**Hand-over after the visit: three-axis linear robot**

The customer builds small dispensing and parts-placing cells and sells them through dealers. He needs a ready three-axis robot that a dealer's fitter can bolt on and service with hand tools. He takes 200 a year.

**Work**
- 500 mm travel on each axis, 5 kg payload, 500 mm/s, ramps of at least 2.5 m/s².
- Returns to a taught point within 0.05 mm. A 20 N push on the tool along the beam moves it 0.4 mm at most. No cutting.
- Tool reaches at least 600 mm out from the beam's centre line and 400 mm below the beam's top.
- With the arm back, nothing stands more than 350 mm in front of that line. With the tool lifted, a 350 mm high fixture passes under.
- Guides last 5,000 km at full reach. Greasing with the covers on.
- The load must not sink when power fails.

**Fit**
- One beam, 120 mm wide, along the rear of the table. Eight M6 screws come up through it, 70 mm across at 180 mm pitch, with two 6 mm dowels 540 mm apart on the centre line.
- Tools use four M6 on 50 x 36 mm and two 6 mm dowels 80 mm apart. They need a 24 V signal cable and a 4 mm air tube.
- Room: 1,000 mm along the beam, 900 mm behind its centre line and free down to the table, 1,150 mm above its top.
- 55 kg at most; two fitters lift it.
- 220 V, motors 1.2 kW together. Cabinet and interlocked guard are the customer's.
- Indoors, 5 to 40 °C, light dust.

**Money**
Works cost under €5,000 without the cabinet. We are a small axis maker with our own machine shop: €20,000 for tooling in all, and fitters who have no alignment gauges.

# The design

### What the reach does to the first axis

The worst case is the arm fully out with 5 kg on it. I estimate 11.6 kg for the vertical axis and 18.5 kg for the arm. The roll moment on the beam axis is 16.6 kg x 9.81 x 0.687 m = 112 N·m, plus 18.5 x 9.81 x 0.35 = 63, so 175 N·m. This moment sizes the guides. The other hard cases are a full-speed run into a limit and a power cut with the load up.

### Which part of each axis travels

A gantry would take most of this moment away but needs a second beam, and there is only one. So it is a cantilever: X on the beam, Y across it, Z upright at the tip.

If Y's body were fixed and its carriage carried Z, an 806 mm module would always stand over the table. Instead Y lies face down, carriage to carriage with X, and its body travels. Drawn back, the foremost point is Z's motor plug with its cable, about 305 mm from the beam's line. The price is space behind: 171 + 118 + 500 + 13 = 802 mm at the stop.

Z follows the same logic. A fixed Z body would hang in the work space, so its carriage is fixed and its body lifts with the tool. Its motor then rises to 1,013 mm above the beam's top.

X is 120 wide, like the beam that supports it. Y and Z are 136 wide. Y is the free arm, so the floor between its rails is 12.5 mm thick; the ball nut's flange passes 2 mm above it.

### One drive, used three times

A toothed belt is cheaper, but it stretches, and 0.05 mm is asked. A 20 mm ball screw of 10 mm lead gives 500 mm/s at 3,000 rpm, so the motor couples directly and stays in line. X is then 786 + 118 = 904 mm long, which fits the 1,000 mm, and no folded drive is needed.

A 400 W motor gives 2π x 1.27 N·m x 0.87 / 0.01 m = 694 N, and 2,080 N at peak. With screw and rotor counted as mass, X moves about 90 kg: at 3 m/s² that is 270 N. Z needs 163 N for weight and about 200 N for the ramp.

Stopping settles the size. From 0.5 m/s, X needs 0.125 x 90 / 2,080 = 5.4 mm, plus 2.5 mm for a 5 ms delay. The limits leave 12 mm before the damping rings. A motor of half the torque would use all of that and a little more.

Z's motor has a spring-applied brake. The load asks 163 x 0.01 / 2π = 0.26 N·m of it. The motors' own encoders do the measuring; linear scales would strain the cost aim.

### Rails, blocks and screw in line without gauges

Each axis has two 15 mm rails against milled shoulders, with two blocks on each. On X the rails are 70 mm apart. The worst block takes 175 / 0.07 / 2 = 1,250 N plus 100 N of weight. An X ramp adds about 54 N·m of yaw, or 470 N over blocks 57.5 mm apart, so 1.8 kN. With a factor of 1.2 for shock, life is (12.5 / 2.16)³ x 50 km, more than 9,000 km.

The screw must lie parallel to the rails, and the fitters cannot measure that. A slot under each bearing seat therefore straddles the rail shoulders with 0.08 mm of play, and the seat is pressed to one shoulder. The ball nut has 0.2 mm of room all round and is tightened last.

A matched pair of 7001 bearings fixes the motor end; it bears 3,250 N. An axis that coasts into a damping ring brings an estimated 3,000 N. That is too close to rest on an estimate, so the blow must be measured before release; if it is harder, the ring must give more than its 4 mm. The far 6000 bearing slides. Between a steel screw and an aluminium profile, 720 mm x 12e-6 x 30 K gives 0.26 mm, and it has at least 1 mm each way.

### Carrying Z at the tip

Z's carriage screws are 130 mm apart in height and Y is only 78 mm high, so Z cannot bolt to Y's end. A bracket on Y's back carries it: a 400 x 140 x 16 floor, two 12 mm ribs 80 high, and a 170 x 140 x 12 tip plate. Six M6 from inside Y hold it.

With the 15 mm adapter plate between X and Y, these plates hold about 2.0 litres. In steel they would add 2.0 x 5.15 = 10.3 kg and take the robot from 46.5 to 57 kg. They are 6061-T6.

### Where the tooling money goes

Milling one wide profile from solid would start from 136 x 50 x 782 mm, 14 kg of bar. So profiles, covers and carriages are 6063 extrusions, each in two widths: six dies. Beyond them there are only drill jigs, made in our own shop. The dies leave stock on the rail seats and the back, which are then milled.

Plates and seats are milled from 6061. Caps, sleeves and locknuts are turned. Harness brackets and flags are laser-cut and bent. Damping rings are cut from polyurethane tube and cable clips are printed, because neither earns a mould.

Rails, blocks, screws, bearings, couplings, motors, sensors, sockets and conduit glands are bought.

### Cables that follow two axes at once

Energy chains bend in one plane, so X and Y would need one each. A single conduit, 910 mm long, hangs behind the beam and takes both travels. Its bend is 88 mm with Y out and an estimated 70 mm at the far corner; the thickest cable, 8 mm, allows 7.5 x 8 = 60 mm. A second conduit, 510 mm long, serves Z on a 65 mm radius. The main one twists as X moves, by an estimated 130° a metre, so every moving cable must be a robot cable.

Twelve inlets sit in one channel on X. The tool's cable and air tube end in couplers near the tool face.

### Assembly and service

Rails and blocks go on the profile first. Carriage, screw, seats and bearings go in as one unit, then rear plate, coupling, motor plate, motor and sensors. Each cover slides in over the motor through the carriage. The bracket goes on Y before Y's cover, then Y is laid on the adapter and bolted from below, and Z is bolted to the tip plate. Dowels set the axes square. Five nipples in each carriage's sides grease blocks and nut with the cover on.

### Check against the brief

- **Travel, payload, speed:** met: 500 mm each, 5 kg, 500 mm/s. **Ramps:** met, 3 m/s².
- **Repeat within 0.05 mm:** to be tested.
- **20 N push:** estimated 0.27 mm; to be tested. At 50 N it would be 0.7 mm, so this is no machine for cutting.
- **Reach:** met, 687 mm out and 459 mm down.
- **Arm back:** met, about 305 mm. **Fixture height:** met, about 425 mm under Z's conduit, from the tool face's lowest level.
- **Guide life:** met by calculation, more than 9,000 km.
- **Greasing:** met. **Power failure:** brake fitted; holding to be tested.
- **Beam and tool patterns, cable and air:** met: 70 mm across at 180 mm pitch with dowels 540 mm apart, and 50 x 36 mm with dowels 80 mm apart. The M6 screws may enter 11 mm at most, and the beam must end 110 mm from X's motor face to clear its cables; the buyer has yet to confirm both.
- **Room:** met along, behind and above: 904, 802 and 1,013 mm. Downward it is open: the main conduit hangs about 460 mm below the beam's top, and the buyer must say how far down the table lies. If it is nearer, the conduit must be rerouted.
- **Mass:** met. My sum of the pieces is 46.5 kg; the program's 43 kg is a rough estimate.
- **Supply:** met, 220 V and 3 x 400 W.
- **Fitting and service with hand tools:** the joints are screws for hex keys and spanners; a bearing change is to be tested.
- **Temperature:** to be tested; the bearing's float takes up the growth. **Dust:** the side slots stay open, so wear in dust is to be tested.
- **Cost and tooling:** not costed. Before release the pieces must be priced against €5,000, and the six dies and the jigs against €20,000. The shared drive, motor encoders, extrusions and untooled small parts serve them.
- **No gauges:** met for assembly; shoulders, slots and dowels locate the axes. Open after a hard run into a limit, as told below. Ribs and harness brackets are set by their screws alone.

Weak spots still open: a full-speed run of X into a limit, arm out, can shift the blocks in their screw holes, and the fitters have no gauges to check squareness afterwards. X's carriage needs side screws or wedges that hold the blocks against its keel; they aren't in the model yet. The adapter and tip plate can be offered up turned over until a dowel or a proud screw head refuses; each needs a mark for its right way round. The motors have no thermal guard; the drives must trip, and the buyer must confirm that his do. The open slots can crush a hand, so the guard is essential.

design.py (build123d, millimetres) builds the pieces and their assembly, and ends with product, the parts list, where each made piece names the folder of its shop programs. Its other words: bodies: what moves as one, the first standing still; joins: how the copies of a body hold; joints: a tree, each at 0 in the pose drawn; stops: copies that meet at the end of a range; couples: gears, screws, belts and cables; cables: drawn only; order: each copy with the way it comes from, and how far; show: about six seconds of the product at work; stands: false if it is held, hung or bolted down; mounted: what a wall, door or bench holds; yearly: how many are made in a year; spec: the ratings, loads, sizes and flows of such a product; drives: what moves each axis; tools: tool points with their payload; unit: two parts of one bought reducer or screw; tolerances: datums, sizes and fits that matter, by piece. Part 1 of 3:

FILE: design.py
"""Three-axis cantilever robot of ball-screw modules: X 120 wide, Y and Z 136 wide, 500 stroke each.

X is bolted to a beam. Y lies face down, carriage to carriage with X, so its body travels and
carries the bracket. Z's carriage is bolted to the bracket, so its body travels too. The side slots
are open and the axes can crush a hand, so the robot works behind an interlocked guard.
In a module, u (x) runs across, w (y) rises from the profile's back, and s (z) runs from the motor
face to the far end. The sensors are on the -u side.
"""

from dataclasses import dataclass
from math import copysign, cos, radians, sin, tan

from build123d import *


# The limits trip 1 past each end of the stroke. At peak thrust an axis stops from 500 mm/s in 5.5, and 8 with 5 ms of delay.
STROKE, LIMIT_PAST, BRAKING_WAY = 500, 1, 12
OVERRUN = LIMIT_PAST + BRAKING_WAY  # the damping rings stand so far beyond each end of the stroke
RING_GIVE = 4  # and can be squeezed so far before metal meets metal
MOUNT_Z = 459  # X's mounting face above the tool face at the bottom of Z's stroke

# Metric threads and their holes
PITCH = {3: 0.5, 4: 0.7, 5: 0.8, 6: 1.0}
TAP_DRILL = {3: 2.5, 4: 3.3, 5: 4.2, 6: 5.0}
CLEARANCE = {3: 3.4, 4: 4.5, 5: 5.5, 6: 6.6}
COUNTERBORE = {4: (8, 4.5), 5: (10, 5.5), 6: (11, 6.5)}  # across, deep
RUN_OUT = 1.6  # pitches of plain hole under a blind thread
LEAD_IN = 0.5
WASHER_D, WASHER_T = 7, 0.5  # serrated: it locks an M4 screw and bites through paint and anodising

# Dowels are pressed into one piece; the other has a hole for the first and a slot for the second
DOWEL_D, BODY_DOWEL, DOWEL_L = 5, 6, 16
DOWEL_HOLE = (DOWEL_L / 2 + 0.5, DOWEL_L / 2 + 1.2)  # blind: reamed so deep, drilled so deep
DOWEL_PRESS, DOWEL_SLIP, DOWEL_FLOAT = 0.02, 0.02, 1  # under size, over size, and each way along the slot

# Guide: 15 mm low-profile rail and square caged-ball block (QER15U, QEH15CA: C 12.5 kN, C0 15.3 kN)
RAIL_W, RAIL_H, RAIL_L, RAIL_PITCH, RAIL_GRIP = 15, 12.5, 670, 60, 7.2
RAIL_HOLES = [RAIL_L / 2 + RAIL_PITCH * k for k in range(-5, 6)]
RAIL_THREAD = 8
BLOCK_W, BLOCK_L, BLOCK_STEEL, BLOCK_GAP, BLOCK_H, BLOCK_PITCH, BLOCK_THREAD = 34, 57, 40, 4.5, 24, 26, 6
BLOCK_PORT = 23  # the grease port on top of its outer end cap, from its middle

# Profile
RAIL_SEAT, SHOULDER, GUTTER = 12, 14, 15.5  # heights
SHOULDER_W, TROUGH_SLOPE = 6, 4  # the shoulders' top, and their run down to the floor between them
MOUNT_RECESS, MOUNT_GRIP = 10.5, 9.5  # for the heads of the mounting screws
RELIEF_HALF, RELIEF_DEPTH = 30, 1.5
WALL_CHAMFER, GUSSET = 3, 2
PORT_THREAD, PORT_SCREW = 10.5, 16
BOSS_OUT, BOSS_H, BOSS_L, BOSS_R = 3, 8, 14, 8  # inside the narrow profile's walls, for the end plates' upper screws
PLATE_DOWEL_IN, PLATE_DOWEL_W = 10, 7  # the end plates' dowels: in from the rails, up from the back
SLOT_MOUTH, SLOT_LIP, SLOT_H, SLOT_DEPTH = 3.4, 1.6, 6, 5  # T-slot for DIN 562 M3 nuts
GROOVE, GROOVE_LIP = 4.5, 1  # the sensor cable snaps in behind two lips
DUCT_W, DUCT_H, DUCT_DEPTH = 24, 23, 7  # cable duct in the wide profile's plain side
TRAY_W, TRAY_H, TRAY_DEPTH, TRAY_LIP = 2.5, 8, 14.5, 1.2  # cable tray in the narrow profile
CLIP_S, CLIP_PITCH, CLIP_T, CLIP_W, CLIP_RELIEF = (115, 340, 560, 690), 30, 3.5, 12, 1.2
SIDE_THREAD, HARNESS_THREAD = 5.8, 11
PLATE_SHY = 0.5  # the end plates stay short of the back, the cover and the tip plate

# Cover
COVER_T, COVER_FLAT, COVER_SLOPE, COVER_SKIRT, COVER_HOLE_U, COVER_THREAD = 2.5, 33, 25, 14, 10, 9
COVER_LINE = 1  # depth of the vee along each edge of its flat
COVER_S, COVER_FAR_IN = 78.5, 5  # its screws: from the motor face, and into the end seat
RUNNING_GAP = 1.5

# Carriage but for its ears
LUG_T, LUG_HALF, LUG_DROP, LUG_CHAMFER, LUG_GAP = 10, 28, 22.5, 7, 0.5
KEEL_GAP, KEEL_PLAY = 20, 0.3  # the keel ends so far before the lug; one flank is the blocks' reference edge, the other has play
NOTCH_HALF = 26  # the main seat's tower and the large ring enter its motor end
LIP_U, HUMP_HALF, HUMP_H, SCREW_WAY = 37, 22, 3, 24
EAR_THREAD = 12
NIPPLE_D, NIPPLE_L, NIPPLE_PRESS, NIPPLE_UP, NIPPLE_IN = 6, 5, 0.04, 6, 6  # grease nipples: above the wall; the nut's, in from the end
NIPPLE_HEAD, NIPPLE_HOLE = (8, 1.5), NIPPLE_L + 0.5  # across, high: the heads lie flush, in a step of the side
PORT_DUCT, SIDE_DUCT = 3, 4  # grease passages: at the ports of blocks and nut; in from the nipples, wide enough for a deburring tool

# Ball screw 2010 with a DIN 69051 form B nut
SCREW_D, LEAD = 20, 10
NUT_D, NUT_BODY, NUT_FLANGE_D, NUT_FLATS, NUT_FLANGE_T, NUT_CIRCLE, NUT_THREAD = 36, 50, 58, 44, 10, 47, 11.5
NUT_HOLES = [(NUT_CIRCLE / 2 * cos(radians(a)), NUT_CIRCLE / 2 * sin(radians(a))) for a in (0, 45, 135, 180, 225, 315)]
NUT_PORT = (NUT_CIRCLE / 2 * cos(radians(22.5)), NUT_CIRCLE / 2 * sin(radians(22.5)))  # grease port in the flange's face
NUT_FLOAT = 0.2  # all round in the carriage, so that it finds the screw's line before its flange is tightened
STUB_D, STUB_S, FINE_S, FINE_L, FINE_PITCH = 10, 36, 48.5, 12, 1  # drive stub, then M12 x 1

# Bearing seats
FIXED_BORE, FIXED_D, FLOAT_BORE, FLOAT_D, BEARING_W = 12, 28, 10, 26, 8  # a 7001 pair and a 6000, sealed and greased for life
MAIN_SEAT_S, END_SEAT_T = 62, 12
FIXED_S, FLOAT_IN, JOURNAL_PRESS = 64, 3.5, 0.01  # journals k5
FLOAT_ROOM = (FLOAT_D + 1, 4)  # in the rear plate, clear of the floating bearing's outer ring and the circlip: across, deep
TOWER_HALF, FOOT_H, SEAT_CHAMFER, SEAT_WAY = 24, 14, 6, 23
KEY_DEPTH, KEY_PLAY, KEY_LEAD_IN = 2.5, 0.08, 0.3  # the slot that sets each seat on the rail shoulders
CAP_D, CAP_T, CAP_GAP, CAP_BORE, CAP_CIRCLE, CAP_THREAD = 46, 4, 0.5, 23, 37, 8.5
CAP_S, CAP_SPIGOT, CAP_SPIGOT_D = MAIN_SEAT_S - CAP_GAP - CAP_T, FIXED_S - MAIN_SEAT_S + CAP_GAP, FIXED_D - 0.1
CAP_HOLES = [(CAP_CIRCLE / 2 * cos(radians(a)), CAP_CIRCLE / 2 * sin(radians(a))) for a in (45, 135, 225, 315)]
SLEEVE_D, SLEEVE_BORE, SLEEVE_L, SLEEVE_CHAMFER = 16, 12.1, 7, 0.3
LOCKNUT_AF, LOCKNUT_FACE, LOCKNUT_L, SET_SCREW_D, SET_SCREW_L = 19, 18, 8, 3, 4
LOCKNUT_S = FIXED_S - SLEEVE_L - LOCKNUT_L
LARGE_RING, SMALL_RING, RING_BORE, RING_RECESS, RING_SQUEEZE = (38, 14.5), (34, 12.5), 22, 2.5, 0.8  # across, long
COUPLING_D, COUPLING_L, COUPLING_HUB, COUPLING_S = 32, 33, 12, 15
COUPLING_SCREWS = [(11, 5, s) for s in (COUPLING_HUB / 2, COUPLING_L - COUPLING_HUB / 2)]

# Servo motor, 60 frame: 50 pilot, four M4 on a 70 circle, 14 x 30 shaft
MOTOR_W, MOTOR_L, MOTOR_FLANGE, MOTOR_FLAT, MOTOR_BELL, MOTOR_CAP = 60, 118, 8, 35, 30, 24
PILOT_D, PILOT_L, MOTOR_CIRCLE, SHAFT_D, SHAFT_L, SHAFT_IN = 50, 3, 70, 14, 30, 80
MOTOR_HOLES = [(MOTOR_CIRCLE / 2 * cos(radians(a)), MOTOR_CIRCLE / 2 * sin(radians(a))) for a in (45, 135, 225, 315)]
MOTOR_SEAM = 1.2
ENCODER_SCREWS = ((26.5, 13), (-26.5, -13))
BRAKE_L = 35
LEAD_D, NOSE_W, NOSE_OUT = 7, 35, 44
POWER_LEAD, ENCODER_LEAD = (68, 94), (28, 105)  # its socket: from the motor's rear, out from its axis
PLUG_W, PLUG_H, PLUG_NOSE, PLUG_NOSE_L, PLUG_PLAY = 14, 10, 10, 5, 0.1
LATCH_W, LATCH_T, LATCH_GAP, LATCH_BARB, LATCH_DOWN = 5, 1.2, 0.2, 0.5, 2.5

SENSOR_OUT, SENSOR_T, SENSOR_FOOT, SENSOR_FOOT_T, SENSOR_PITCH, SENSOR_TOP, SENSOR_SLOT, BEAM_OUT = 14, 7, 25.5, 3.5, 19, 18.5, 5, 7
GROOVE_DROP = 9.75  # from the T-slot down to the cable groove
FLAG_S, FLAG_T, FLAG_R, FLAG_W, FLAG_PITCH, FLAG_DROP = 7, 1.5, 1.5, 28, 20, 6
FLAG_TOP, FLAG_STEP, FLAG_WAIST, FLAG_TIP = 5, -8, -26, -35  # heights from its screws
FLAG_BLADE = BRAKING_WAY + RING_GIVE  # a tripped limit stays tripped right up to the stop
SENSOR_FROM_HOME = (FLAG_S - FLAG_BLADE / 2 - LIMIT_PAST, 26, STROKE + FLAG_S + FLAG_BLADE / 2 + LIMIT_PAST)  # near limit, home, far limit

# Tool face of the wide rear plate
TOOL_HOLES = [(u, w) for u in (-25, 25) for w in (-18, 18)]
TOOL_DOWELS = [(-40, 0), (40, 0)]

# Adapter and bracket
ADAPTER_L, PLATE_W = 180, 140
ADAPTER_T, FLOOR_T, TIP_H, RIB_H, RIB_TOE = 15, 16, 170, 80, 12
FLOOR_L, TIP_T, RIB_T, RIB_X, RIB_FLAT = 400, 12, 12, 43, 50
RIB_SCREWS, RIB_TIP_SCREWS, FLOOR_TIP_SCREWS, BRACKET_THREAD = (30, 130, 230, 330), (25, 65), (-22, 22), 12
FLOOR_TIP_DOWELS = (-45, 45)  # they set Z plumb

# Harness
POWER_D, BRAKE_POWER_D, ENCODER_D, THIN_D = 6.5, 8, 6.5, 4  # thin: sensor cables, tool cable and air tube
SHEET_T, SHEET_R = 2.5, 2.5
SHELF_W, SHELF_OUT, SHELF_DROP, SHELF_TOP, SHELF_FRONT = 134, 90, 81, 7, -5  # heights from its screws
SHELF_SCREW_W, SHELF_SCREWS, SHELF_GLAND, EARTH_STUD = 38, (-52, -26, 26, 52), 32, (60, -50)
SOCKET_PITCH, SOCKET_ROWS, SOCKET_BACK, SOCKET_D, PANEL_PLAY = 22, (-16, -38), 26, 12, 0.2
# The power inlets stand at the ends of the rows, where an angled plug has a free way along X.
SOCKET_LAYOUT = (("Z power", "Z sensor", "X far limit", "X encoder", "X sensor", "Y power"),
                 ("Air", "Tool", "Z encoder", "Y encoder", "Y sensor", "X power"))
SOCKET_HOLES = {name: (y, SOCKET_PITCH * (k - 2.5)) for y, row in zip(SOCKET_ROWS, SOCKET_LAYOUT) for k, name in enumerate(row)}
SIDE_SCREW_W, SIDE_SCREW_EDGE = 42, 6  # hanger and loop brackets on the wide profile's sides
HANGER_S, HANGER_W, HANGER_SCREW_PITCH, HANGER_FLOOR, HANGER_GLAND, TONGUE_W, TONGUE_R = 40, 36, 20, 122, -97, 58, 20
LOOP_SCREWS, LOOP_DROP, LOOP_OUT, LOOP_HALF, LOOP_R = (25, 58), 24, 22, 17, 15  # loop bracket: its screws from its gland
Y_LOOP_S, Z_LOOP_S, Z_LOOP_W = 783, 470, SIDE_SCREW_W - LOOP_SCREWS[1]
COUPLER_D, COUPLER_L, COUPLER_PITCH = 9.5, 30, 11  # the tool's two couplers, under Z's last clip


@dataclass(frozen=True)
class Gland:
    """A conduit gland with a metric thread of 1.5 pitch, whose insert grips each cable."""

    thread: float
    stub: float  # length of the thread
    flats: float
    length: float  # below the sheet
    conduit: float
    cables: dict  # x, y and diameter of each


MAIN_GLAND = Gland(thread=32, stub=13, flats=36, length=40, conduit=28.5, cables={
    "Y power": (4.5, -4.5, POWER_D), "Y encoder": (4.5, 4.5, ENCODER_D), "Y sensor": (10, 0, THIN_D), "Z power": (-4.5, -4.5, BRAKE_POWER_D),
    "Z encoder": (-4.5, 4.5, ENCODER_D), "Z sensor": (-10, 0, THIN_D), "Tool": (0, -10, THIN_D), "Air": (0, 10, THIN_D)})
Z_GLAND = Gland(thread=25, stub=11, flats=28, length=33, conduit=21.2, cables={
    "Z power": (0, -5, BRAKE_POWER_D), "Z encoder": (-4, 3, ENCODER_D), "Z sensor": (6.5, -1.5, THIN_D), "Tool": (3.5, 3, THIN_D), "Air": (1, 7.5, THIN_D)})
GLAND_PITCH, GLAND_NUT_H, GLAND_CUFF = 1.5, 5, 16


@dataclass(frozen=True)
class Size:
    """What differs between the narrow and the wide module."""

    name: str
    half: float  # half the width
    length: float  # over both end plates
    height: float  # to the carriage's ears
    plate_t: float
    chamfer: float  # of the back's edges
    wall_u: float  # inner face of the side walls
    trough: float  # floor between the rails
    rail_u: float
    cover_half: float
    home: float  # the carriage's middle at the motor end of its stroke
    carriage_from: float
    block_grip: float  # under the heads of the block screws
    duct_mouth: float  # the bores of the blocks' grease nipples are as deep as the ears allow
    seat_front: float  # the main seat's face toward the carriage
    seat_fillet: float  # between the seats' feet and their tower
    main_bolts: tuple
    ports: tuple  # the end plates' screws: u, w
    ear_u: float
    ear_s: tuple
    ear_dowel: tuple  # u, s
    mount_u: float
    bolt_s: tuple  # plain mounting holes
    tap_s: tuple  # tapped ones, each pair with a dowel hole between

    @property
    def axis(self):
        return self.height - 40

    @property
    def wall_top(self):
        return self.height - 28

    @property
    def cover_top(self):
        return self.height - 3.5

    @property
    def slot_w(self):
        return self.height - 52

    @property
    def end_seat_s(self):
        """The end seat backs onto the rear plate, which takes a blow on its ring."""
        return self.length - self.plate_t - END_SEAT_T

    @property
    def notch_s(self):
        """The carriage's face that meets the large ring."""
        return self.seat_front + LARGE_RING[1] - RING_RECESS - self.home + OVERRUN

    @property
    def carriage_to(self):
        """The carriage's face for the nut, whose flange meets the small ring."""
        return self.end_seat_s - SMALL_RING[1] + RING_RECESS - NUT_FLANGE_T - self.home - STROKE - OVERRUN

    @property
    def block_s(self):
        """As far apart as the main seat and the lug allow."""
        return self.seat_front + RING_GIVE - self.home + OVERRUN + BLOCK_L / 2, self.carriage_to - LUG_T - LUG_GAP - BLOCK_L / 2

    @property
    def keel_flanks(self):
        return BLOCK_W / 2 + KEEL_PLAY - self.rail_u, self.rail_u - BLOCK_W / 2

    @property
    def key_flanks(self):
        """The slot under the seats straddles both rail shoulders and lies against that of the +u rail."""
        return RAIL_W / 2 - KEY_PLAY - self.rail_u, self.rail_u - RAIL_W / 2

    @property
    def ear_dowels(self):
        return pairs(self.ear_dowel[0], self.ear_dowel[1:])

    @property
    def block_ports(self):
        return pairs(self.rail_u, (self.block_s[0] - BLOCK_PORT, self.block_s[1] + BLOCK_PORT))

    @property
    def nipples(self):
        """In the carriage's sides: one for each block, then the nut's."""
        return [(copysign(self.half - NIPPLE_HEAD[1], u), self.wall_top + NIPPLE_UP, s) for u, s in [*self.block_ports, (1, self.carriage_to - NIPPLE_IN)]]

    @property
    def block_ducts(self):
        """The depths of each block's two passages: in from its nipple, and up from its seat."""
        return self.half - NIPPLE_HEAD[1] - self.rail_u + PORT_DUCT, self.wall_top + NIPPLE_UP - BLOCK_TOP + 0.5

    @property
    def nut_duct(self):
        """The slanted passage from the nut's nipple: its two ends."""
        side, w, s = self.nipples[-1]
        return Vector(side, w + 0.5, s), Vector(NUT_PORT[0], self.axis + NUT_PORT[1], s)

    @property
    def rail_s(self):
        return self.seat_front + 1

    @property
    def cover_s(self):
        return COVER_S, self.end_seat_s + COVER_FAR_IN

    @property
    def seat_bolt_s(self):
        return [*self.main_bolts, self.end_seat_s + END_SEAT_T / 2]

    @property
    def plate_dowels(self):
        return pairs(self.rail_u - PLATE_DOWEL_IN, [PLATE_DOWEL_W])

    @property
    def sensor_s(self):
        return [self.home + s for s in SENSOR_FROM_HOME]

    @property
    def port_holes(self):
        return [(side * u, w) for u, w in self.ports for side in (-1, 1)]

    @property
    def block_holes(self):
        half = BLOCK_PITCH / 2
        return [(u + du, s + ds) for u, s in pairs(self.rail_u, self.block_s) for du in (-half, half) for ds in (-half, half)]


NARROW = Size("Narrow", half=60, length=786, height=83, plate_t=14, chamfer=1, wall_u=53, trough=8, rail_u=35, cover_half=50,
              home=161, carriage_from=-59, block_grip=20, duct_mouth=NIPPLE_HOLE, seat_front=85, seat_fillet=5.5, main_bolts=(68, 79),
              ports=((41.5, 6.5), (54, 45)), ear_u=55.5, ear_s=(-53, -29, 29, 53), ear_dowel=(54, 5), mount_u=35, bolt_s=(), tap_s=(145, 325, 505, 685))
# The wide profile is the free arm: its floor is as thick as the nut allows, against twist.
WIDE = Size("Wide", half=68, length=806, height=78, plate_t=12, chamfer=6, wall_u=58.5, trough=SHOULDER, rail_u=40, cover_half=54,
            home=171, carriage_from=-70, block_grip=15, duct_mouth=9, seat_front=94, seat_fillet=6.5, main_bolts=(72, 85),
            ports=((62, 8.5), (62, 38.5)), ear_u=61, ear_s=(-65, 65), ear_dowel=(61, -12), mount_u=53,
            bolt_s=(50, 250, 450, 650, 750), tap_s=(60, 260, 460, 660, 760))
BLOCK_TOP = RAIL_SEAT + BLOCK_H
BRACKET_BOLT_S, BRACKET_DOWEL_S = WIDE.bolt_s[2:], WIDE.tap_s[2::2]
X_CARRIAGE_S = 414

# The stack, in the robot's frame
ADAPTER_Z = MOUNT_Z + NARROW.height
Y_BACK_Z = ADAPTER_Z + ADAPTER_T + WIDE.height
TIP_S = WIDE.length + PLATE_SHY
TIP_Y = WIDE.home - TIP_S
TIP_TOP = FLOOR_T + RIB_H  # above Y's back, which is level with the middle of Z's carriage

PLUS_X, MINUS_X, PLUS_Y, MINUS_Y, PLUS_Z, MINUS_Z = (1, 0, 0), (-1, 0, 0), (0, 1, 0), (0, -1, 0), (0, 0, 1), (0, 0, -1)
ON_END = (Align.CENTER, Align.CENTER, Align.MIN)


def pairs(u, stations):
    """Places to both sides of the centre line, at each station."""
    return [(side * u, s) for s in stations for side in (-1, 1)]


def facing(way, points):
    """Places whose z points that way."""
    return [Location(Plane(origin=p, z_dir=way)) for p in points]


def both_halves(half):
    """A closed outline from its half that starts and ends on the centre line, counterclockwise."""
    return [*half[1:-1], *[(-u, w) for u, w in reversed(half[1:-1])]]


def corners_at(sketch, points):
    """The corners of a sketch at these points and their mirror images."""
    return [v for v in sketch.vertices() if any(abs(abs(v.X) - u) < 0.01 and abs(v.Y - w) < 0.01 for u, w in points)]


def drill_depth(d, thread):
    return thread + RUN_OUT * PITCH[d]


class Bore(BasePartObject):
    """A hole down from each place, in steps of (diameter, depth), with a chamfer at its mouth."""

    def __init__(self, *steps, lead_in=0):
        mouth = steps[0][0] / 2
        solids = [Solid.make_cylinder(d / 2, depth, Plane(origin=(0, 0, -depth))) for d, depth in steps]
        if lead_in:
            solids.append(Solid.make_cone(mouth, mouth + lead_in, lead_in, Plane(origin=(0, 0, -lead_in))))
        super().__init__(solids[0].fuse(*solids[1:]) if solids[1:] else solids[0], mode=Mode.SUBTRACT)


class TappedHole(Bore):
    """A blind metric thread with its tap-drill hole."""

    def __init__(self, d, thread):
        super().__init__((d, thread), (TAP_DRILL[d], drill_depth(d, thread)))


class DowelHole(Bore):
    """A blind hole, reamed for a pressed dowel."""

    def __init__(self, d):
        super().__init__((d - DOWEL_PRESS, DOWEL_HOLE[0]), (d - 0.2, DOWEL_HOLE[1]))


class PressHole(BasePartObject):
    """A blind hole that is drilled and reamed in a jig, down to the drill's point."""

    def __init__(self, d, depth):
        point = d / 2 / tan(radians(59))
        shaft, tip = Solid.make_cylinder(d / 2, depth, Plane(origin=(0, 0, -depth))), Solid.make_cone(0, d / 2, point, Plane(origin=(0, 0, -depth - point)))
        super().__init__(shaft.fuse(tip), mode=Mode.SUBTRACT)


class SlipHole(Bore):
    """The hole that takes the first dowel of a pair."""

    def __init__(self, d, depth, lead_in=0):
        super().__init__((d + DOWEL_SLIP, depth), lead_in=lead_in)


class SlipSlot(BasePartObject):
    """The slot that takes the second; it lies along x, or turned by so many degrees."""

    def __init__(self, d, depth, turn=0):
        r = (d + DOWEL_SLIP) / 2
        ends = [Solid.make_cylinder(r, depth, Plane(origin=(x, 0, -depth))) for x in (-DOWEL_FLOAT, DOWEL_FLOAT)]
        middle = Solid.make_box(2 * DOWEL_FLOAT, 2 * r, depth, Plane(origin=(-DOWEL_FLOAT, -r, -depth)))
        super().__init__(middle.fuse(*ends), rotation=(0, 0, turn), mode=Mode.SUBTRACT)


class ScrewHole(Bore):
    """A counterbored clearance hole for a socket cap screw."""

    def __init__(self, d, depth):
        super().__init__(COUNTERBORE[d], (CLEARANCE[d], depth))


# ---------------------------------------------------------------- sections


def profile_section(size, stock=0):
    """The base extrusion; stock is what the die leaves on the back and the rail seats."""
    half, top, wall = size.half, size.wall_top, size.wall_u
    shoulder = size.rail_u - RAIL_W / 2
    ledge = size.rail_u + RAIL_W / 2 + 1
    with BuildSketch() as section:
        Polygon(*both_halves([
            (0, RELIEF_DEPTH), (RELIEF_HALF - RELIEF_DEPTH, RELIEF_DEPTH), (RELIEF_HALF + stock, -stock), (half - size.chamfer - stock, -stock),
            (half, size.chamfer), (half, top - WALL_CHAMFER), (half - WALL_CHAMFER, top), (wall + RUNNING_GAP, top), (wall, top - RUNNING_GAP),
            (wall, GUTTER), (ledge, GUTTER), (ledge, RAIL_SEAT + stock), (shoulder + stock, RAIL_SEAT + stock),
            (shoulder + stock, SHOULDER), (shoulder - SHOULDER_W, SHOULDER), (shoulder - SHOULDER_W - TROUGH_SLOPE, size.trough), (0, size.trough)]), align=None)
        inward = dict(align=(Align.MIN, Align.CENTER), mode=Mode.SUBTRACT)
        with Locations((-half, size.slot_w)):
            Rectangle(SLOT_DEPTH, SLOT_MOUTH, **inward)
            with Locations((SLOT_LIP, 0)):
                Rectangle(SLOT_DEPTH - SLOT_LIP, SLOT_H, **inward)
            with Locations((0, -GROOVE_DROP)):
                Rectangle(GROOVE, SLOT_MOUTH, **inward)
                with Locations((GROOVE_LIP, 0)):
                    Rectangle(GROOVE - GROOVE_LIP, GROOVE, **inward)
        if size is WIDE:
            with Locations((half - DUCT_DEPTH, DUCT_W)):
                Rectangle(DUCT_DEPTH, DUCT_H, **inward)
        else:
            with Locations((-half, TRAY_W + (TRAY_H + TRAY_LIP) / 2)):
                Rectangle(TRAY_DEPTH, TRAY_H - TRAY_LIP, **inward)
            with Locations((SLOT_LIP - half, TRAY_W + TRAY_H / 2)):
                Rectangle(TRAY_DEPTH - SLOT_LIP, TRAY_H, **inward)
            for side in (-1, 1):
                with Locations((side * (wall - BOSS_OUT / 2), size.ports[-1][1])):
                    Trapezoid(BOSS_H + 2 * BOSS_OUT, BOSS_OUT, 45, rotation=side * 90)
    return section.sketch


def carriage_way(size):
    """Where the die's two screw ribs are milled back to the walls, so that a boss stays at each end. It lies level with the ribs' lower edge."""
    foot = size.ports[-1][1] - BOSS_H / 2 - BOSS_OUT
    with BuildSketch(Plane((0, foot, size.length / 2), PLUS_X, PLUS_Y)) as way:
        RectangleRounded(2 * size.wall_u, size.length - 2 * (size.plate_t + BOSS_L), BOSS_R)
    return way.sketch


def roof(size, u, below=0):
    """The height at u of the cover's slope, or of a parallel so far below it."""
    return size.cover_top - (u - COVER_FLAT) * tan(radians(COVER_SLOPE)) - below / cos(radians(COVER_SLOPE))


def cover_section(size):
    edge, hem = size.cover_half, size.cover_top - COVER_SKIRT
    knee = (COVER_FLAT - COVER_T * tan(radians(COVER_SLOPE / 2)), size.cover_top - COVER_T)
    inner, outer = (edge - COVER_T, roof(size, edge - COVER_T, COVER_T)), (edge, roof(size, edge))
    with BuildSketch() as section:
        Polygon(*both_halves([(0, knee[1]), knee, inner, (edge - COVER_T, hem), (edge, hem), outer, (COVER_FLAT, size.cover_top), (0, size.cover_top)]), align=None)
        fillet(corners_at(section, [outer]), 3)
        fillet(corners_at(section, [inner]), 0.5)
        with Locations(*pairs(COVER_FLAT, [size.cover_top])):
            RegularPolygon(COVER_LINE, 4, mode=Mode.SUBTRACT)
    return section.sketch


def carriage_section(size, stock=0):
    """The carriage extrusion; stock is what the die leaves on the ears and the block seats."""
    side, wing, ear = size.wall_u - 1, size.wall_top + RUNNING_GAP, size.cover_half + RUNNING_GAP
    deck, keel = size.cover_top - COVER_SKIRT - RUNNING_GAP, size.axis - LUG_DROP
    step, brow = size.half - NIPPLE_HEAD[1], size.wall_top + NIPPLE_UP + NIPPLE_HEAD[0] / 2 + 0.5
    with BuildSketch() as section:
        Polygon(*both_halves([
            (0, keel), (LUG_HALF - LUG_CHAMFER, keel), (LUG_HALF, keel + LUG_CHAMFER), (LUG_HALF, BLOCK_TOP - stock), (side, BLOCK_TOP - stock),
            (side, wing - GUSSET), (side + GUSSET, wing), (step, wing), (step, brow), (size.half, brow + NIPPLE_HEAD[1]),
            (size.half, size.height + stock), (LIP_U, size.height + stock), (LIP_U, roof(size, LIP_U, -RUNNING_GAP)), (ear, roof(size, ear, -RUNNING_GAP)), (ear, deck),
            (HUMP_HALF + HUMP_H, deck), (HUMP_HALF, deck + HUMP_H), (0, deck + HUMP_H)]), align=None)
        with Locations((0, size.axis)):
            Circle(SCREW_WAY / 2, mode=Mode.SUBTRACT)
    return section.sketch


def end_plate_outline(size):
    """The profile's outline below, the cover's underside above."""
    half, top, neck = size.half, size.wall_top, size.cover_half - COVER_T - PLATE_SHY
    crown, eave = (COVER_FLAT - 2, size.cover_top - COVER_T - PLATE_SHY), (neck, roof(size, neck, COVER_T + PLATE_SHY))
    with BuildSketch() as outline:
        Polygon(*both_halves([(0, PLATE_SHY), (half - size.chamfer, PLATE_SHY), (half, size.chamfer + PLATE_SHY), (half, top - WALL_CHAMFER), (half - WALL_CHAMFER, top),
                              (neck, top), eave, crown, (0, crown[1])]), align=None)
        fillet(corners_at(outline, [(neck, top), eave]), 3.5)
    return outline.sketch


def seat_outline(size):
    """Two feet on the rail seats and a tower that reaches the cover."""
    foot, instep, top = size.rail_u + RAIL_W / 2, RAIL_SEAT + FOOT_H, size.cover_top - COVER_T
    with BuildSketch() as outline:
        Polygon(*both_halves([(0, RAIL_SEAT), (foot, RAIL_SEAT), (foot, instep), (TOWER_HALF, instep), (TOWER_HALF, top - SEAT_CHAMFER),
                              (TOWER_HALF - SEAT_CHAMFER, top), (0, top)]), align=None)
        fillet(corners_at(outline, [(TOWER_HALF, instep)]), size.seat_fillet)
    return outline.sketch


def rib_outline(stock=0):
    with BuildSketch() as outline:
        Polygon((0, 0), (FLOOR_L, 0), (FLOOR_L, RIB_TOE), (RIB_FLAT, RIB_H), (0, RIB_H), align=None)
        if stock:
            offset(amount=stock)
    return outline.sketch


def rail_section(play=0):
    half = RAIL_W / 2
    with BuildSketch() as section:
        Polygon(*both_halves([(0, 0), (half, 0), (half, 4), (half - 2, 6), (half - 2, 7.5), (half, 9.5), (half, 11), (half - 1.5, RAIL_H), (0, RAIL_H)]), align=None)
        if play:
            offset(amount=play, kind=Kind.INTERSECTION)
    return section.sketch


def bent_strip(points, t, r):
    """The edge view of a sheet whose middle runs through these points, with inner bend radius r."""
    with BuildSketch() as section:
        with BuildLine():
            FilletPolyline(*points, radius=r + t / 2)
        trace(line_width=t)
    return section.sketch


# ---------------------------------------------------------------- made pieces of the modules


def harness_threads(size):
    """M4 in the profile's sides, left bare of anodising: socket plate; or hanger and both places of the loop bracket."""
    if size is NARROW:
        return [(-size.half, SHELF_SCREW_W, X_CARRIAGE_S + s) for s in SHELF_SCREWS]
    hanger = [(u, SIDE_SCREW_W, s) for u, s in pairs(size.half, [HANGER_S - HANGER_SCREW_PITCH / 2, HANGER_S + HANGER_SCREW_PITCH / 2])]
    return hanger + [(size.half, SIDE_SCREW_W, Y_LOOP_S - k) for k in LOOP_SCREWS] + [(size.half, Z_LOOP_W + k, Z_LOOP_S) for k in LOOP_SCREWS]


def sideways(points):
    """Places on either side of a module, z pointing away from it."""
    return [Location(Plane(origin=p, z_dir=(copysign(1, p[0]), 0, 0))) for p in points]


def profile_ends(size, holes):
    near, far = size.plate_t, size.length - size.plate_t
    return facing(MINUS_Z, [(u, w, near) for u, w in holes]) + facing(PLUS_Z, [(u, w, far) for u, w in holes])


def make_profile(size):
    with BuildPart() as profile:
        extrude(Pos(Z=size.plate_t) * profile_section(size), size.length - 2 * size.plate_t)
        with Locations(*facing(PLUS_Y, [(u, RAIL_SEAT, size.rail_s + s) for u, s in pairs(size.rail_u, RAIL_HOLES)])):
            TappedHole(4, RAIL_THREAD)
        with Locations(*facing(MINUS_Y, [(u, 0, s) for u, s in pairs(size.rail_u, size.seat_bolt_s) + pairs(size.mount_u, size.tap_s)])):
            Bore((6, GUTTER))
        with Locations(*facing(MINUS_Y, [(0, RELIEF_DEPTH, s) for s in size.tap_s[:-1]])):
            SlipHole(BODY_DOWEL, size.trough, LEAD_IN)
        with Locations(Plane((0, RELIEF_DEPTH, size.tap_s[-1]), PLUS_Z, MINUS_Y)):
            SlipSlot(BODY_DOWEL, size.trough)
        with Locations(*profile_ends(size, size.port_holes)):
            TappedHole(4, PORT_THREAD)
        with Locations(*profile_ends(size, size.plate_dowels)):
            PressHole(DOWEL_D - DOWEL_PRESS, DOWEL_HOLE[1])
        with Locations(*sideways(harness_threads(size))):
            TappedHole(4, HARNESS_THREAD)
        if size is WIDE:
            with Locations(*facing(PLUS_Y, [(u, GUTTER, s) for u, s in pairs(size.mount_u, size.bolt_s)])):
                Bore((MOUNT_RECESS, GUTTER - MOUNT_GRIP), (CLEARANCE[6], GUTTER))
            with Locations(*facing(PLUS_X, [(size.half, DUCT_W + w, s) for w, s in pairs(CLIP_PITCH / 2, CLIP_S)])):
                TappedHole(3, SIDE_THREAD)
        else:
            extrude(carriage_way(size), size.wall_top, mode=Mode.SUBTRACT)
    return profile.part


def make_cover(size):
    with BuildPart() as cover:
        extrude(cover_section(size), size.length)
        with Locations(*facing(PLUS_Y, [(u, size.cover_top, s) for u, s in pairs(COVER_HOLE_U, size.cover_s)])):
            Bore((CLEARANCE[4], COVER_T))
    return cover.part


def make_carriage(size):
    start, end, keel = size.carriage_from, size.carriage_to, size.axis - LUG_DROP
    with BuildPart() as carriage:
        extrude(Pos(Z=start) * carriage_section(size), end - start)
        with BuildSketch(Plane.XY.offset(start)):  # the block seats, and the keel's flanks between them
            for flank in size.keel_flanks:
                out, lead_in = copysign(size.half, flank), copysign(LEAD_IN, flank)
                Polygon((flank - lead_in, keel), (out, keel), (out, BLOCK_TOP), (flank, BLOCK_TOP), (flank, keel + LEAD_IN), align=None)
        extrude(amount=end - LUG_T - start, dir=PLUS_Z, mode=Mode.SUBTRACT)
        with Locations((0, BLOCK_TOP, end - LUG_T)):
            Box(2 * size.half, BLOCK_TOP, KEEL_GAP, align=(Align.CENTER, Align.MAX, Align.MAX), mode=Mode.SUBTRACT)
        with Locations((0, 0, start)):
            Box(2 * NOTCH_HALF, size.height, size.notch_s - start, align=(Align.CENTER, Align.MIN, Align.MIN), mode=Mode.SUBTRACT)
        with Locations((0, size.axis, end)):
            Bore((NUT_D + 2 * NUT_FLOAT, NUT_BODY + 1), lead_in=LEAD_IN)
            with Locations(*NUT_HOLES):
                TappedHole(6, NUT_THREAD)
            with Locations(NUT_PORT):
                Bore((PORT_DUCT, NIPPLE_IN))
        with Locations(*facing(PLUS_Y, [(u, size.height, s) for u, s in size.block_holes])):
            Bore((COUNTERBORE[4][0], size.height - BLOCK_TOP - size.block_grip), (CLEARANCE[4], size.height - BLOCK_TOP))
        with Locations(*facing(PLUS_Y, [(u, size.height, s) for u, s in pairs(size.ear_u, size.ear_s)])):
            TappedHole(5, EAR_THREAD)
        with Locations(*facing(PLUS_Y, [(u, size.height, s) for u, s in size.ear_dowels])):
            DowelHole(DOWEL_D)
        with Locations(*facing(MINUS_X, [(-size.half, size.height - FLAG_DROP, FLAG_S + s) for s in (-FLAG_PITCH / 2, FLAG_PITCH / 2)])):
            TappedHole(3, SIDE_THREAD)
        with Locations(*sideways(size.nipples[-1:])):  # grease reaches the nut and each block from outside, with the cover on
            PressHole(NIPPLE_D - NIPPLE_PRESS, NIPPLE_HOLE)
        with Locations(*sideways(size.nipples[:-1])):
            PressHole(NIPPLE_D - NIPPLE_PRESS, size.duct_mouth)
            Bore((SIDE_DUCT, size.block_ducts[0]))
        with Locations(*facing(MINUS_Y, [(u, BLOCK_TOP, s) for u, s in size.block_ports])):
            Bore((PORT_DUCT, size.block_ducts[1]))
        mouth, port = size.nut_duct
        with Locations(*facing(mouth - port, [mouth])):
            Bore((SIDE_DUCT, (mouth - port).length + SIDE_DUCT / 2))
    return carriage.part


def make_end_plate(size):
    """What motor plate and rear plate share; the outer face is the upper one."""
    with BuildPart() as plate:
        extrude(end_plate_outline(size), size.plate_t)
        with Locations(*[(u, w, size.plate_t) for u, w in size.port_holes]):
            ScrewHole(4, size.plate_t)
        hole, slot = facing(MINUS_Z, size.plate_dowels)  # they put motor and tool in line with the screw
        with Locations(hole):
            Bore((DOWEL_D + DOWEL_SLIP, DOWEL_HOLE[0]), (DOWEL_D - 0.2, DOWEL_HOLE[1]))
        with Locations(Plane(slot.position, PLUS_X, MINUS_Z)):
            SlipSlot(DOWEL_D, DOWEL_HOLE[0])
    return plate.part


def make_motor_plate(size):
    with BuildPart() as plate:
        add(make_end_plate(size))
        with Locations((0, size.axis, size.plate_t)):
            Bore((PILOT_D, size.plate_t), lead_in=LEAD_IN)
            with Locations(*MOTOR_HOLES):
                Bore((4, size.plate_t))
    return plate.part


def make_rear_plate(size):
    with BuildPart() as plate:
        add(make_end_plate(size))
        with Locations(*facing(MINUS_Z, [(0, size.axis, 0)])):
            Bore(FLOAT_ROOM)
        if size is WIDE:
            with Locations((0, size.axis, size.plate_t)):
                with Locations(*TOOL_HOLES):
                    Bore((6, size.plate_t))
                with Locations(*TOOL_DOWELS):
                    Bore((BODY_DOWEL, size.plate_t), lead_in=LEAD_IN)
    return plate.part


def main_seat_sizes(size):
    """Its thickness, then its bolts and its cover screws from its bearing side."""
    return size.seat_front - MAIN_SEAT_S, [s - MAIN_SEAT_S for s in size.main_bolts], COVER_S - MAIN_SEAT_S


END_SEAT_SIZES = (END_SEAT_T, [END_SEAT_T / 2], COVER_FAR_IN)


def make_seat(size, t, bolts, cover_s):
    """What main seat and end seat share."""
    with BuildPart() as seat:
        extrude(seat_outline(size), t)
        with BuildSketch():
            left, right = size.key_flanks
            mouth, ceiling = RAIL_SEAT + KEY_LEAD_IN, RAIL_SEAT + KEY_DEPTH
            Polygon((left - KEY_LEAD_IN, RAIL_SEAT), (right + KEY_LEAD_IN, RAIL_SEAT), (right, mouth), (right, ceiling), (left, ceiling), (left, mouth), align=None)
        extrude(amount=t, mode=Mode.SUBTRACT)
        with Locations(*facing(MINUS_Y, [(u, RAIL_SEAT, s) for u, s in pairs(size.rail_u, bolts)])):
            Bore((CLEARANCE[6], FOOT_H))
        with Locations(*facing(PLUS_Y, [(u, size.cover_top - COVER_T, s) for u, s in pairs(COVER_HOLE_U, [cover_s])])):
            TappedHole(4, COVER_THREAD)
    return seat.part


def make_main_seat(size):
    t = size.seat_front - MAIN_SEAT_S
    with BuildPart() as seat:
        add(make_seat(size, *main_seat_sizes(size)))
        with Locations(*facing(MINUS_Z, [(0, size.axis, 0)])):
            Bore((FIXED_D, FIXED_S - MAIN_SEAT_S + 2 * BEARING_W), (SEAT_WAY, t), lead_in=LEAD_IN)
            with Locations(*CAP_HOLES):
                TappedHole(4, CAP_THREAD)
        with Locations((0, size.axis, t)):
            Bore((LARGE_RING[0] - RING_SQUEEZE, RING_RECESS), lead_in=LEAD_IN)
    return seat.part


def make_end_seat(size):
    with BuildPart() as seat:
        add(make_seat(size, *END_SEAT_SIZES))
        with Locations(*facing(MINUS_Z, [(0, size.axis, 0)])):
            Bore((SMALL_RING[0] - RING_SQUEEZE, RING_RECESS), lead_in=LEAD_IN)
        with Locations((0, size.axis, END_SEAT_T)):  # the outer ring floats toward the damping ring, or into the rear plate's recess
            Bore((FLOAT_D, END_SEAT_T), lead_in=LEAD_IN)
    return seat.part


def make_bearing_cap():
    with BuildPart() as cap:
        Cylinder(CAP_D / 2, CAP_T, align=ON_END)
        Cylinder(CAP_SPIGOT_D / 2, CAP_T + CAP_SPIGOT, align=ON_END)
        rims = cap.edges().filter_by(GeomType.CIRCLE).sort_by(Axis.Z)
        chamfer([rims[0], rims[-1]], LEAD_IN)
        Hole(CAP_BORE / 2)
        with Locations(*CAP_HOLES):
            Hole(CLEARANCE[4] / 2)
    return cap.part


def make_sleeve():
    with BuildPart() as sleeve:
        Cylinder(SLEEVE_D / 2, SLEEVE_L, align=ON_END)
        Hole(SLEEVE_BORE / 2)
        chamfer(sleeve.edges().filter_by(GeomType.CIRCLE), SLEEVE_CHAMFER)
    return sleeve.part


def make_locknut():
    """M12 x 1, locked by a set screw in one flat."""
    with BuildPart() as nut:
        with BuildSketch():
            RegularPolygon(LOCKNUT_AF / 2, 6, major_radius=False)
        extrude(amount=LOCKNUT_L)
        with BuildSketch(Plane.XZ):
            flat, corner = LOCKNUT_FACE / 2, LOCKNUT_AF / 2 + 2.5
            rise = (corner - flat) * tan(radians(30))
            Polygon((FIXED_BORE / 2, 0), (flat, 0), (corner, rise), (corner, LOCKNUT_L - rise), (flat, LOCKNUT_L), (FIXED_BORE / 2, LOCKNUT_L), align=None)
        revolve(axis=Axis.Z, mode=Mode.INTERSECT)
        with Locations(*facing(PLUS_Y, [(0, LOCKNUT_AF / 2, LOCKNUT_L / 2)])):
            Bore((SET_SCREW_D, LOCKNUT_AF / 2))
    return nut.part


def make_damping_ring(ring):
    across, long = ring
    with BuildPart() as damper:
        Cylinder(across / 2, long, align=ON_END)
        Hole(RING_BORE / 2)
    return damper.part


def make_flag():
    """x points away from the carriage's side; the origin lies between its screws."""
    step = FLAG_STEP + FLAG_T / 2
    with BuildPart() as flag:
        extrude(bent_strip([(FLAG_T / 2, FLAG_TOP), (FLAG_T / 2, step), (BEAM_OUT, step), (BEAM_OUT, FLAG_TIP)], FLAG_T, FLAG_R), FLAG_W / 2, both=True)
        with BuildSketch(Plane.ZY):
            Polygon(*both_halves([(0, FLAG_TIP), (FLAG_BLADE / 2, FLAG_TIP), (FLAG_BLADE / 2, FLAG_WAIST), (FLAG_W / 2, FLAG_WAIST), (FLAG_W / 2, FLAG_TOP), (0, FLAG_TOP)]), align=None)
            with GridLocations(FLAG_PITCH, 0, 2, 1):
                Circle(CLEARANCE[3] / 2, mode=Mode.SUBTRACT)
        extrude(amount=2 * BEAM_OUT, both=True, mode=Mode.INTERSECT)
    return flag.part


# ---------------------------------------------------------------- made pieces between the modules

ADAPTER_X_SCREWS = [(-s, u) for u, s in pairs(NARROW.ear_u, NARROW.ear_s)]
ADAPTER_Y_SCREWS = pairs(WIDE.ear_u, WIDE.ear_s)
# Dowel pairs: the hole, the slot, and the slot's angle
WIDE_EAR_DOWELS = (*[(u, -s) for u, s in WIDE.ear_dowels], 0)
ADAPTER_DOWELS = [(*[(-s, u) for u, s in NARROW.ear_dowels], 90), WIDE_EAR_DOWELS]
TIP_DOWELS = [(*[(x, FLOOR_T / 2) for x in FLOOR_TIP_DOWELS], 0), WIDE_EAR_DOWELS]
FLOOR_BOLTS = pairs(WIDE.mount_u, [TIP_S - s for s in BRACKET_BOLT_S])
FLOOR_DOWELS = [(0, TIP_S - s) for s in BRACKET_DOWEL_S]
TIP_SCREWS = pairs(RIB_X, [FLOOR_T + h for h in RIB_TIP_SCREWS]) + [(x, FLOOR_T / 2) for x in FLOOR_TIP_SCREWS]
TIP_Z_SCREWS = pairs(WIDE.ear_u, WIDE.ear_s)


def make_adapter_plate():
    with BuildPart() as plate:
        Box(ADAPTER_L, PLATE_W, ADAPTER_T, align=ON_END)
        with Locations((0, 0, ADAPTER_T)):  # all its holes lie under Y
            with Locations(*ADAPTER_X_SCREWS):
                ScrewHole(5, ADAPTER_T)
            with Locations(*ADAPTER_Y_SCREWS):
                Bore((CLEARANCE[5], ADAPTER_T))
            for hole, slot, turn in ADAPTER_DOWELS:
                with Locations(hole):
                    SlipHole(DOWEL_D, ADAPTER_T)
                with Locations(slot):
                    SlipSlot(DOWEL_D, ADAPTER_T, turn)
    return plate.part


def make_bracket_floor():
    """y runs back from the tip; every screw comes from below or from the tip."""
    with BuildPart() as floor:
        Box(PLATE_W, FLOOR_L, FLOOR_T, align=(Align.CENTER, Align.MIN, Align.MIN))
        with Locations(*facing(MINUS_Z, pairs(RIB_X, RIB_SCREWS))):
            ScrewHole(6, FLOOR_T)
        with Locations(*facing(MINUS_Z, FLOOR_BOLTS)):
            TappedHole(6, BRACKET_THREAD)
        with Locations(*facing(MINUS_Z, FLOOR_DOWELS)):
            DowelHole(BODY_DOWEL)
        with Locations(*facing(MINUS_Y, [(x, 0, FLOOR_T / 2) for x in FLOOR_TIP_SCREWS])):
            TappedHole(6, BRACKET_THREAD)
        with Locations(*facing(MINUS_Y, [(x, 0, FLOOR_T / 2) for x in FLOOR_TIP_DOWELS])):
            PressHole(DOWEL_D - DOWEL_PRESS, DOWEL_HOLE[1])
    return floor.part


def make_rib():
    with BuildPart() as rib:
        extrude(rib_outline(), RIB_T)
        with Locations(*facing(MINUS_Y, [(x, 0, RIB_T / 2) for x in RIB_SCREWS]), *facing(MINUS_X, [(0, h, RIB_T / 2) for h in RIB_TIP_SCREWS])):
            TappedHole(6, BRACKET_THREAD)
    return rib.part


def make_tip_plate():
    """The origin lies level with Y's back; the upper face takes Z's carriage."""
    with BuildPart() as plate:
        with Locations((0, TIP_TOP)):
            Box(PLATE_W, TIP_H, TIP_T, align=(Align.CENTER, Align.MAX, Align.MIN))
        with Locations(*[(x, y, TIP_T) for x, y in TIP_SCREWS]):
            ScrewHole(6, TIP_T)
        for hole, slot, turn in TIP_DOWELS:
            with Locations((*hole, TIP_T)):
                SlipHole(DOWEL_D, TIP_T)
            with Locations((*slot, TIP_T)):
                SlipSlot(DOWEL_D, TIP_T, turn)
        with Locations(*facing(MINUS_Z, TIP_Z_SCREWS)):
            ScrewHole(5, TIP_T)
    return plate.part


def make_socket_plate():
    """A channel with the sockets in its front and the main conduit's gland in its floor. x points away from X's side; the origin lies between its screws."""
    floor, front = SHEET_T / 2 - SHELF_DROP, SHELF_OUT - SHEET_T / 2
    with BuildPart() as plate:
        extrude(bent_strip([(SHEET_T / 2, SHELF_TOP), (SHEET_T / 2, floor), (front, floor), (front, SHELF_FRONT)], SHEET_T, SHEET_R), SHELF_W / 2, both=True)
        with Locations(*facing(PLUS_X, [(SHEET_T, 0, z) for z in SHELF_SCREWS]), *facing(MINUS_Y, [(EARTH_STUD[0], -SHELF_DROP, EARTH_STUD[1])])):
            Bore((CLEARANCE[4], SHEET_T))
        with Locations(*facing(PLUS_X, [(SHELF_OUT, y, z) for y, z in SOCKET_HOLES.values()])):
            Bore((SOCKET_D + PANEL_PLAY, SHEET_T))
        with Locations(*facing(MINUS_Y, [(SHELF_GLAND, -SHELF_DROP, 0)])):
            Bore((MAIN_GLAND.thread + PANEL_PLAY, SHEET_T))
    return plate.part


def tongue_outline():
    """The hanger's tongue, from the middle of its floor; y runs along the module."""
    with BuildSketch() as outline:
        Rectangle(TONGUE_W, HANGER_S + MOTOR_L, align=(Align.CENTER, Align.MAX))
        fillet(outline.vertices().group_by(Axis.Y)[0], TONGUE_R)
    return outline.sketch

def make_cable_hanger():
    """A stirrup on Y's sides, round the way out of Y's cover; its tongue holds the main conduit under the motor. x, y and z are the module's."""
    cheek, top, floor = WIDE.half + SHEET_T / 2, SIDE_SCREW_W - SIDE_SCREW_EDGE, HANGER_FLOOR + SHEET_T / 2
    with BuildPart() as hanger:
        extrude(Pos(Z=HANGER_S) * bent_strip([(-cheek, top), (-cheek, floor), (cheek, floor), (cheek, top)], SHEET_T, SHEET_R), HANGER_W / 2, both=True)
        extrude(Plane((0, floor, HANGER_S), PLUS_X, MINUS_Y) * tongue_outline(), SHEET_T / 2, both=True)
        with Locations(*sideways([(u + copysign(SHEET_T, u), w, s) for u, w, s in harness_threads(WIDE)[:4]])):
            Bore((CLEARANCE[4], SHEET_T))
        with Locations(*facing(MINUS_Y, [(0, HANGER_FLOOR, HANGER_GLAND)])):
            Bore((MAIN_GLAND.thread + PANEL_PLAY, SHEET_T))
    return hanger.part


def make_loop_bracket():
    """One holds each end of Z's conduit. x points away from the profile; the origin lies level with its screws, over its gland."""
    shelf = -LOOP_DROP - SHEET_T / 2
    with BuildPart() as bracket:
        extrude(bent_strip([(SHEET_T / 2, SIDE_SCREW_EDGE), (SHEET_T / 2, shelf), (LOOP_OUT + LOOP_HALF, shelf)], SHEET_T, SHEET_R), LOOP_HALF, both=True)
        fillet(bracket.edges().filter_by(Axis.Y).group_by(Axis.X)[-1], LOOP_R)
        Box(SHEET_T, 2 * SIDE_SCREW_EDGE, LOOP_SCREWS[-1] + SIDE_SCREW_EDGE, align=(Align.MIN, Align.CENTER, Align.MIN))
        with Locations(*facing(PLUS_X, [(SHEET_T, 0, z) for z in LOOP_SCREWS])):
            Bore((CLEARANCE[4], SHEET_T))
        with Locations(*facing(PLUS_Y, [(LOOP_OUT, -LOOP_DROP, 0)])):
            Bore((Z_GLAND.thread + PANEL_PLAY, SHEET_T))
    return bracket.part


def make_duct_clip():
    """A rounded bridge on two feet: it keeps the cables in the duct and does not pinch them."""
    with BuildPart() as clip:
        with Locations((0, 0, CLIP_RELIEF)):
            Box(CLIP_W, DUCT_H, CLIP_T - CLIP_RELIEF, align=ON_END)
        fillet(clip.edges().filter_by(Axis.Y).group_by(Axis.Z)[0], 1.5)
        with BuildSketch():
            RectangleRounded(CLIP_W, CLIP_PITCH + 8, 2)
            Rectangle(CLIP_W, DUCT_H, mode=Mode.SUBTRACT)
            with GridLocations(0, CLIP_PITCH, 1, 2):
                Circle(CLEARANCE[3] / 2, mode=Mode.SUBTRACT)
        extrude(amount=CLIP_T)
    return clip.part


# ---------------------------------------------------------------- bought pieces

HEADS = {3: (5.5, 3, 2.5), 4: (7, 4, 3), 5: (8.5, 5, 4), 6: (10, 6, 5)}  # ISO 4762: across, high, key
BUTTONS = {3: (5.7, 1.65, 2), 4: (7.6, 2.2, 2.5)}  # ISO 7380
NUT_H = 3.2  # ISO 4032 M4


def make_cap_screw(d, length):
    across, high, key = HEADS[d]
    with BuildPart() as screw:
        with BuildSketch(Plane.XZ):
            Polygon((0, -length), (0.4 * d, -length), (d / 2, 0.1 * d - length), (d / 2, 0), (across / 2, 0), (across / 2, 0.9 * high), (0.45 * across, high), (0, high), align=None)
        revolve(axis=Axis.Z)
        with BuildSketch(Plane.XY.offset(high)):
            RegularPolygon(key / 2, 6, major_radius=False)
        extrude(amount=-0.55 * high, mode=Mode.SUBTRACT)
    return screw.part


def make_button_screw(d, length):
    across, high, key = BUTTONS[d]
    with BuildPart() as screw:
        with BuildSketch(Plane.XZ):
            with BuildLine():
                Polyline((0.2 * across, high), (0, high), (0, -length), (0.4 * d, -length), (d / 2, 0.1 * d - length), (d / 2, 0), (across / 2, 0), (across / 2, 0.15 * high))
                RadiusArc((across / 2, 0.15 * high), (0.2 * across, high), -0.55 * across)
            make_face()
        revolve(axis=Axis.Z)
        with BuildSketch(Plane.XY.offset(high)):
            RegularPolygon(key / 2, 6, major_radius=False)
        extrude(amount=-0.6 * high, mode=Mode.SUBTRACT)
    return screw.part


def make_set_screw():
    """With a brass tip, which is at the origin."""
    with BuildPart() as screw:
        Cylinder(1, SET_SCREW_L, align=ON_END)
        with Locations((0, 0, 0.5)):
            Cylinder(SET_SCREW_D / 2, SET_SCREW_L - 0.5, align=ON_END)
        with BuildSketch(Plane.XY.offset(SET_SCREW_L)):
            RegularPolygon(0.75, 6, major_radius=False)
        extrude(amount=-2, mode=Mode.SUBTRACT)
    return screw.part


def make_nut(d, flats, high, sides=6):
    with BuildPart() as nut:
        with BuildSketch():
            RegularPolygon(flats / 2, sides, major_radius=False, rotation=180 / sides)
            Circle(d / 2, mode=Mode.SUBTRACT)
        extrude(amount=high)
    return nut.part


def make_washer(bore, across, t):
    with BuildPart() as washer:
        Cylinder(across / 2, t, align=ON_END)
        Hole(bore / 2)
    return washer.part


def make_dowel(d):
    with BuildPart() as dowel:
        Cylinder(d / 2, DOWEL_L, align=ON_END)
        chamfer(dowel.edges().filter_by(GeomType.CIRCLE), 0.1 * d)
    return dowel.part


def make_bearing_ring(bore, across):
    """Balls, cage and seals are left out"""
    with BuildPart() as ring:
        Cylinder(across / 2, BEARING_W, align=ON_END)
        if across > 20:
            chamfer(ring.edges().filter_by(GeomType.CIRCLE), 0.3)
        Hole(bore / 2)
    return ring.part


def make_circlip():
    """DIN 471, 10 x 1."""
    with BuildPart() as clip:
        with BuildSketch():
            with Locations((0, -0.3)):
                Circle(6.3)
            with Locations((-1.9, 6), (1.9, 6)):
                Circle(1.4)
                Circle(0.6, mode=Mode.SUBTRACT)
            Circle(4.8, mode=Mode.SUBTRACT)
            Rectangle(1.2, 9, align=(Align.CENTER, Align.MIN), mode=Mode.SUBTRACT)
        extrude(amount=1)
    return clip.part


def make_rail():
    with BuildPart() as rail:
        extrude(rail_section(), RAIL_L)
        with Locations(*facing(PLUS_Y, [(0, RAIL_H, s) for s in RAIL_HOLES])):
            Bore((7.5, RAIL_H - RAIL_GRIP), (CLEARANCE[4], RAIL_H))
    return rail.part


BLOCK_HOLES = pairs(BLOCK_PITCH / 2, (-BLOCK_PITCH / 2, BLOCK_PITCH / 2))


def make_guide_block():
    """The origin lies on the rail's underside. Steel body, two end caps and the top grease port with its O-ring, without the balls"""
    standing = (Align.CENTER, Align.MIN, Align.CENTER)
    with BuildPart() as block:
        with Locations((0, BLOCK_GAP, 0)):
            Box(BLOCK_W, BLOCK_H - BLOCK_GAP, BLOCK_STEEL, align=standing)
            Box(BLOCK_W - 1, BLOCK_H - BLOCK_GAP - 0.6, BLOCK_L, align=standing)
        with Locations(*facing(MINUS_Y, [(0, BLOCK_H, BLOCK_PORT)])):
            Cylinder(2.8, 1, align=ON_END)
        with Locations(*facing(PLUS_Y, [(0, BLOCK_H, BLOCK_PORT)])):
            Bore((PORT_DUCT, 4))
        extrude(rail_section(0.04), BLOCK_L, both=True, mode=Mode.SUBTRACT)
        with Locations(*facing(PLUS_Y, [(u, BLOCK_H, s) for u, s in BLOCK_HOLES])):
            Bore((4, BLOCK_THREAD))
    return block.part


def make_ball_screw(size):
    """Rolled right-hand screw with its ends machined; the ball track is left out"""
    collar, journal = FIXED_S + 2 * BEARING_W, size.end_seat_s + FLOAT_IN
    groove = journal + BEARING_W
    steps = [(STUB_D, STUB_S, FINE_S), (FIXED_BORE, FINE_S, FIXED_S), (FIXED_BORE + JOURNAL_PRESS, FIXED_S, collar), (SLEEVE_D, collar, collar + 6),
             (SCREW_D, collar + 6, journal - 3), (14, journal - 3, journal), (FLOAT_BORE + JOURNAL_PRESS, journal, groove), (9.6, groove, groove + 1.1),
             (FLOAT_BORE, groove + 1.1, groove + 3)]
    with BuildPart() as screw:
        with BuildSketch(Plane.XZ):
            Polygon((0, STUB_S), *[(d / 2, s) for d, start, end in steps for s in (start, end)], (0, groove + 3), align=None)
        revolve(axis=Axis.Z)
        rims = screw.edges().filter_by(GeomType.CIRCLE).sort_by(Axis.Z)
        chamfer([rims[0], rims[-1]], LEAD_IN)
    return screw.part


def make_ball_nut():
    """The flange's bearing face is at the origin. The O-ring round its grease port is left out"""
    with BuildPart() as nut:
        Cylinder(NUT_D / 2 - 0.02, NUT_BODY, align=(Align.CENTER, Align.CENTER, Align.MAX))
        chamfer(nut.edges().sort_by(Axis.Z)[0], LEAD_IN)
        with BuildSketch():
            Circle(NUT_FLANGE_D / 2)
            Rectangle(NUT_FLANGE_D, NUT_FLATS, mode=Mode.INTERSECT)
            with Locations(*NUT_HOLES):
                Circle(CLEARANCE[6] / 2, mode=Mode.SUBTRACT)
        extrude(amount=NUT_FLANGE_T)
        with Locations(*facing(MINUS_Z, [NUT_PORT])):
            Bore((PORT_DUCT, NUT_FLANGE_T / 2))
        Hole(SCREW_D / 2 + 0.05)
    return nut.part


def make_nipple():
    """DIN 3405 funnel nipple, driven in; the collar's face is at the origin."""
    shank, rim, top = NIPPLE_D / 2, NIPPLE_HEAD[0] / 2, NIPPLE_HEAD[1]
    with BuildPart() as nipple:
        with BuildSketch(Plane.XZ):
            Polygon((1, -NIPPLE_L), (shank - LEAD_IN, -NIPPLE_L), (shank, LEAD_IN - NIPPLE_L), (shank, 0), (rim, 0), (rim, top - 0.5), (rim - 0.5, top), (1 + top, top), (1, 0), align=None)
        revolve(axis=Axis.Z)
    return nipple.part
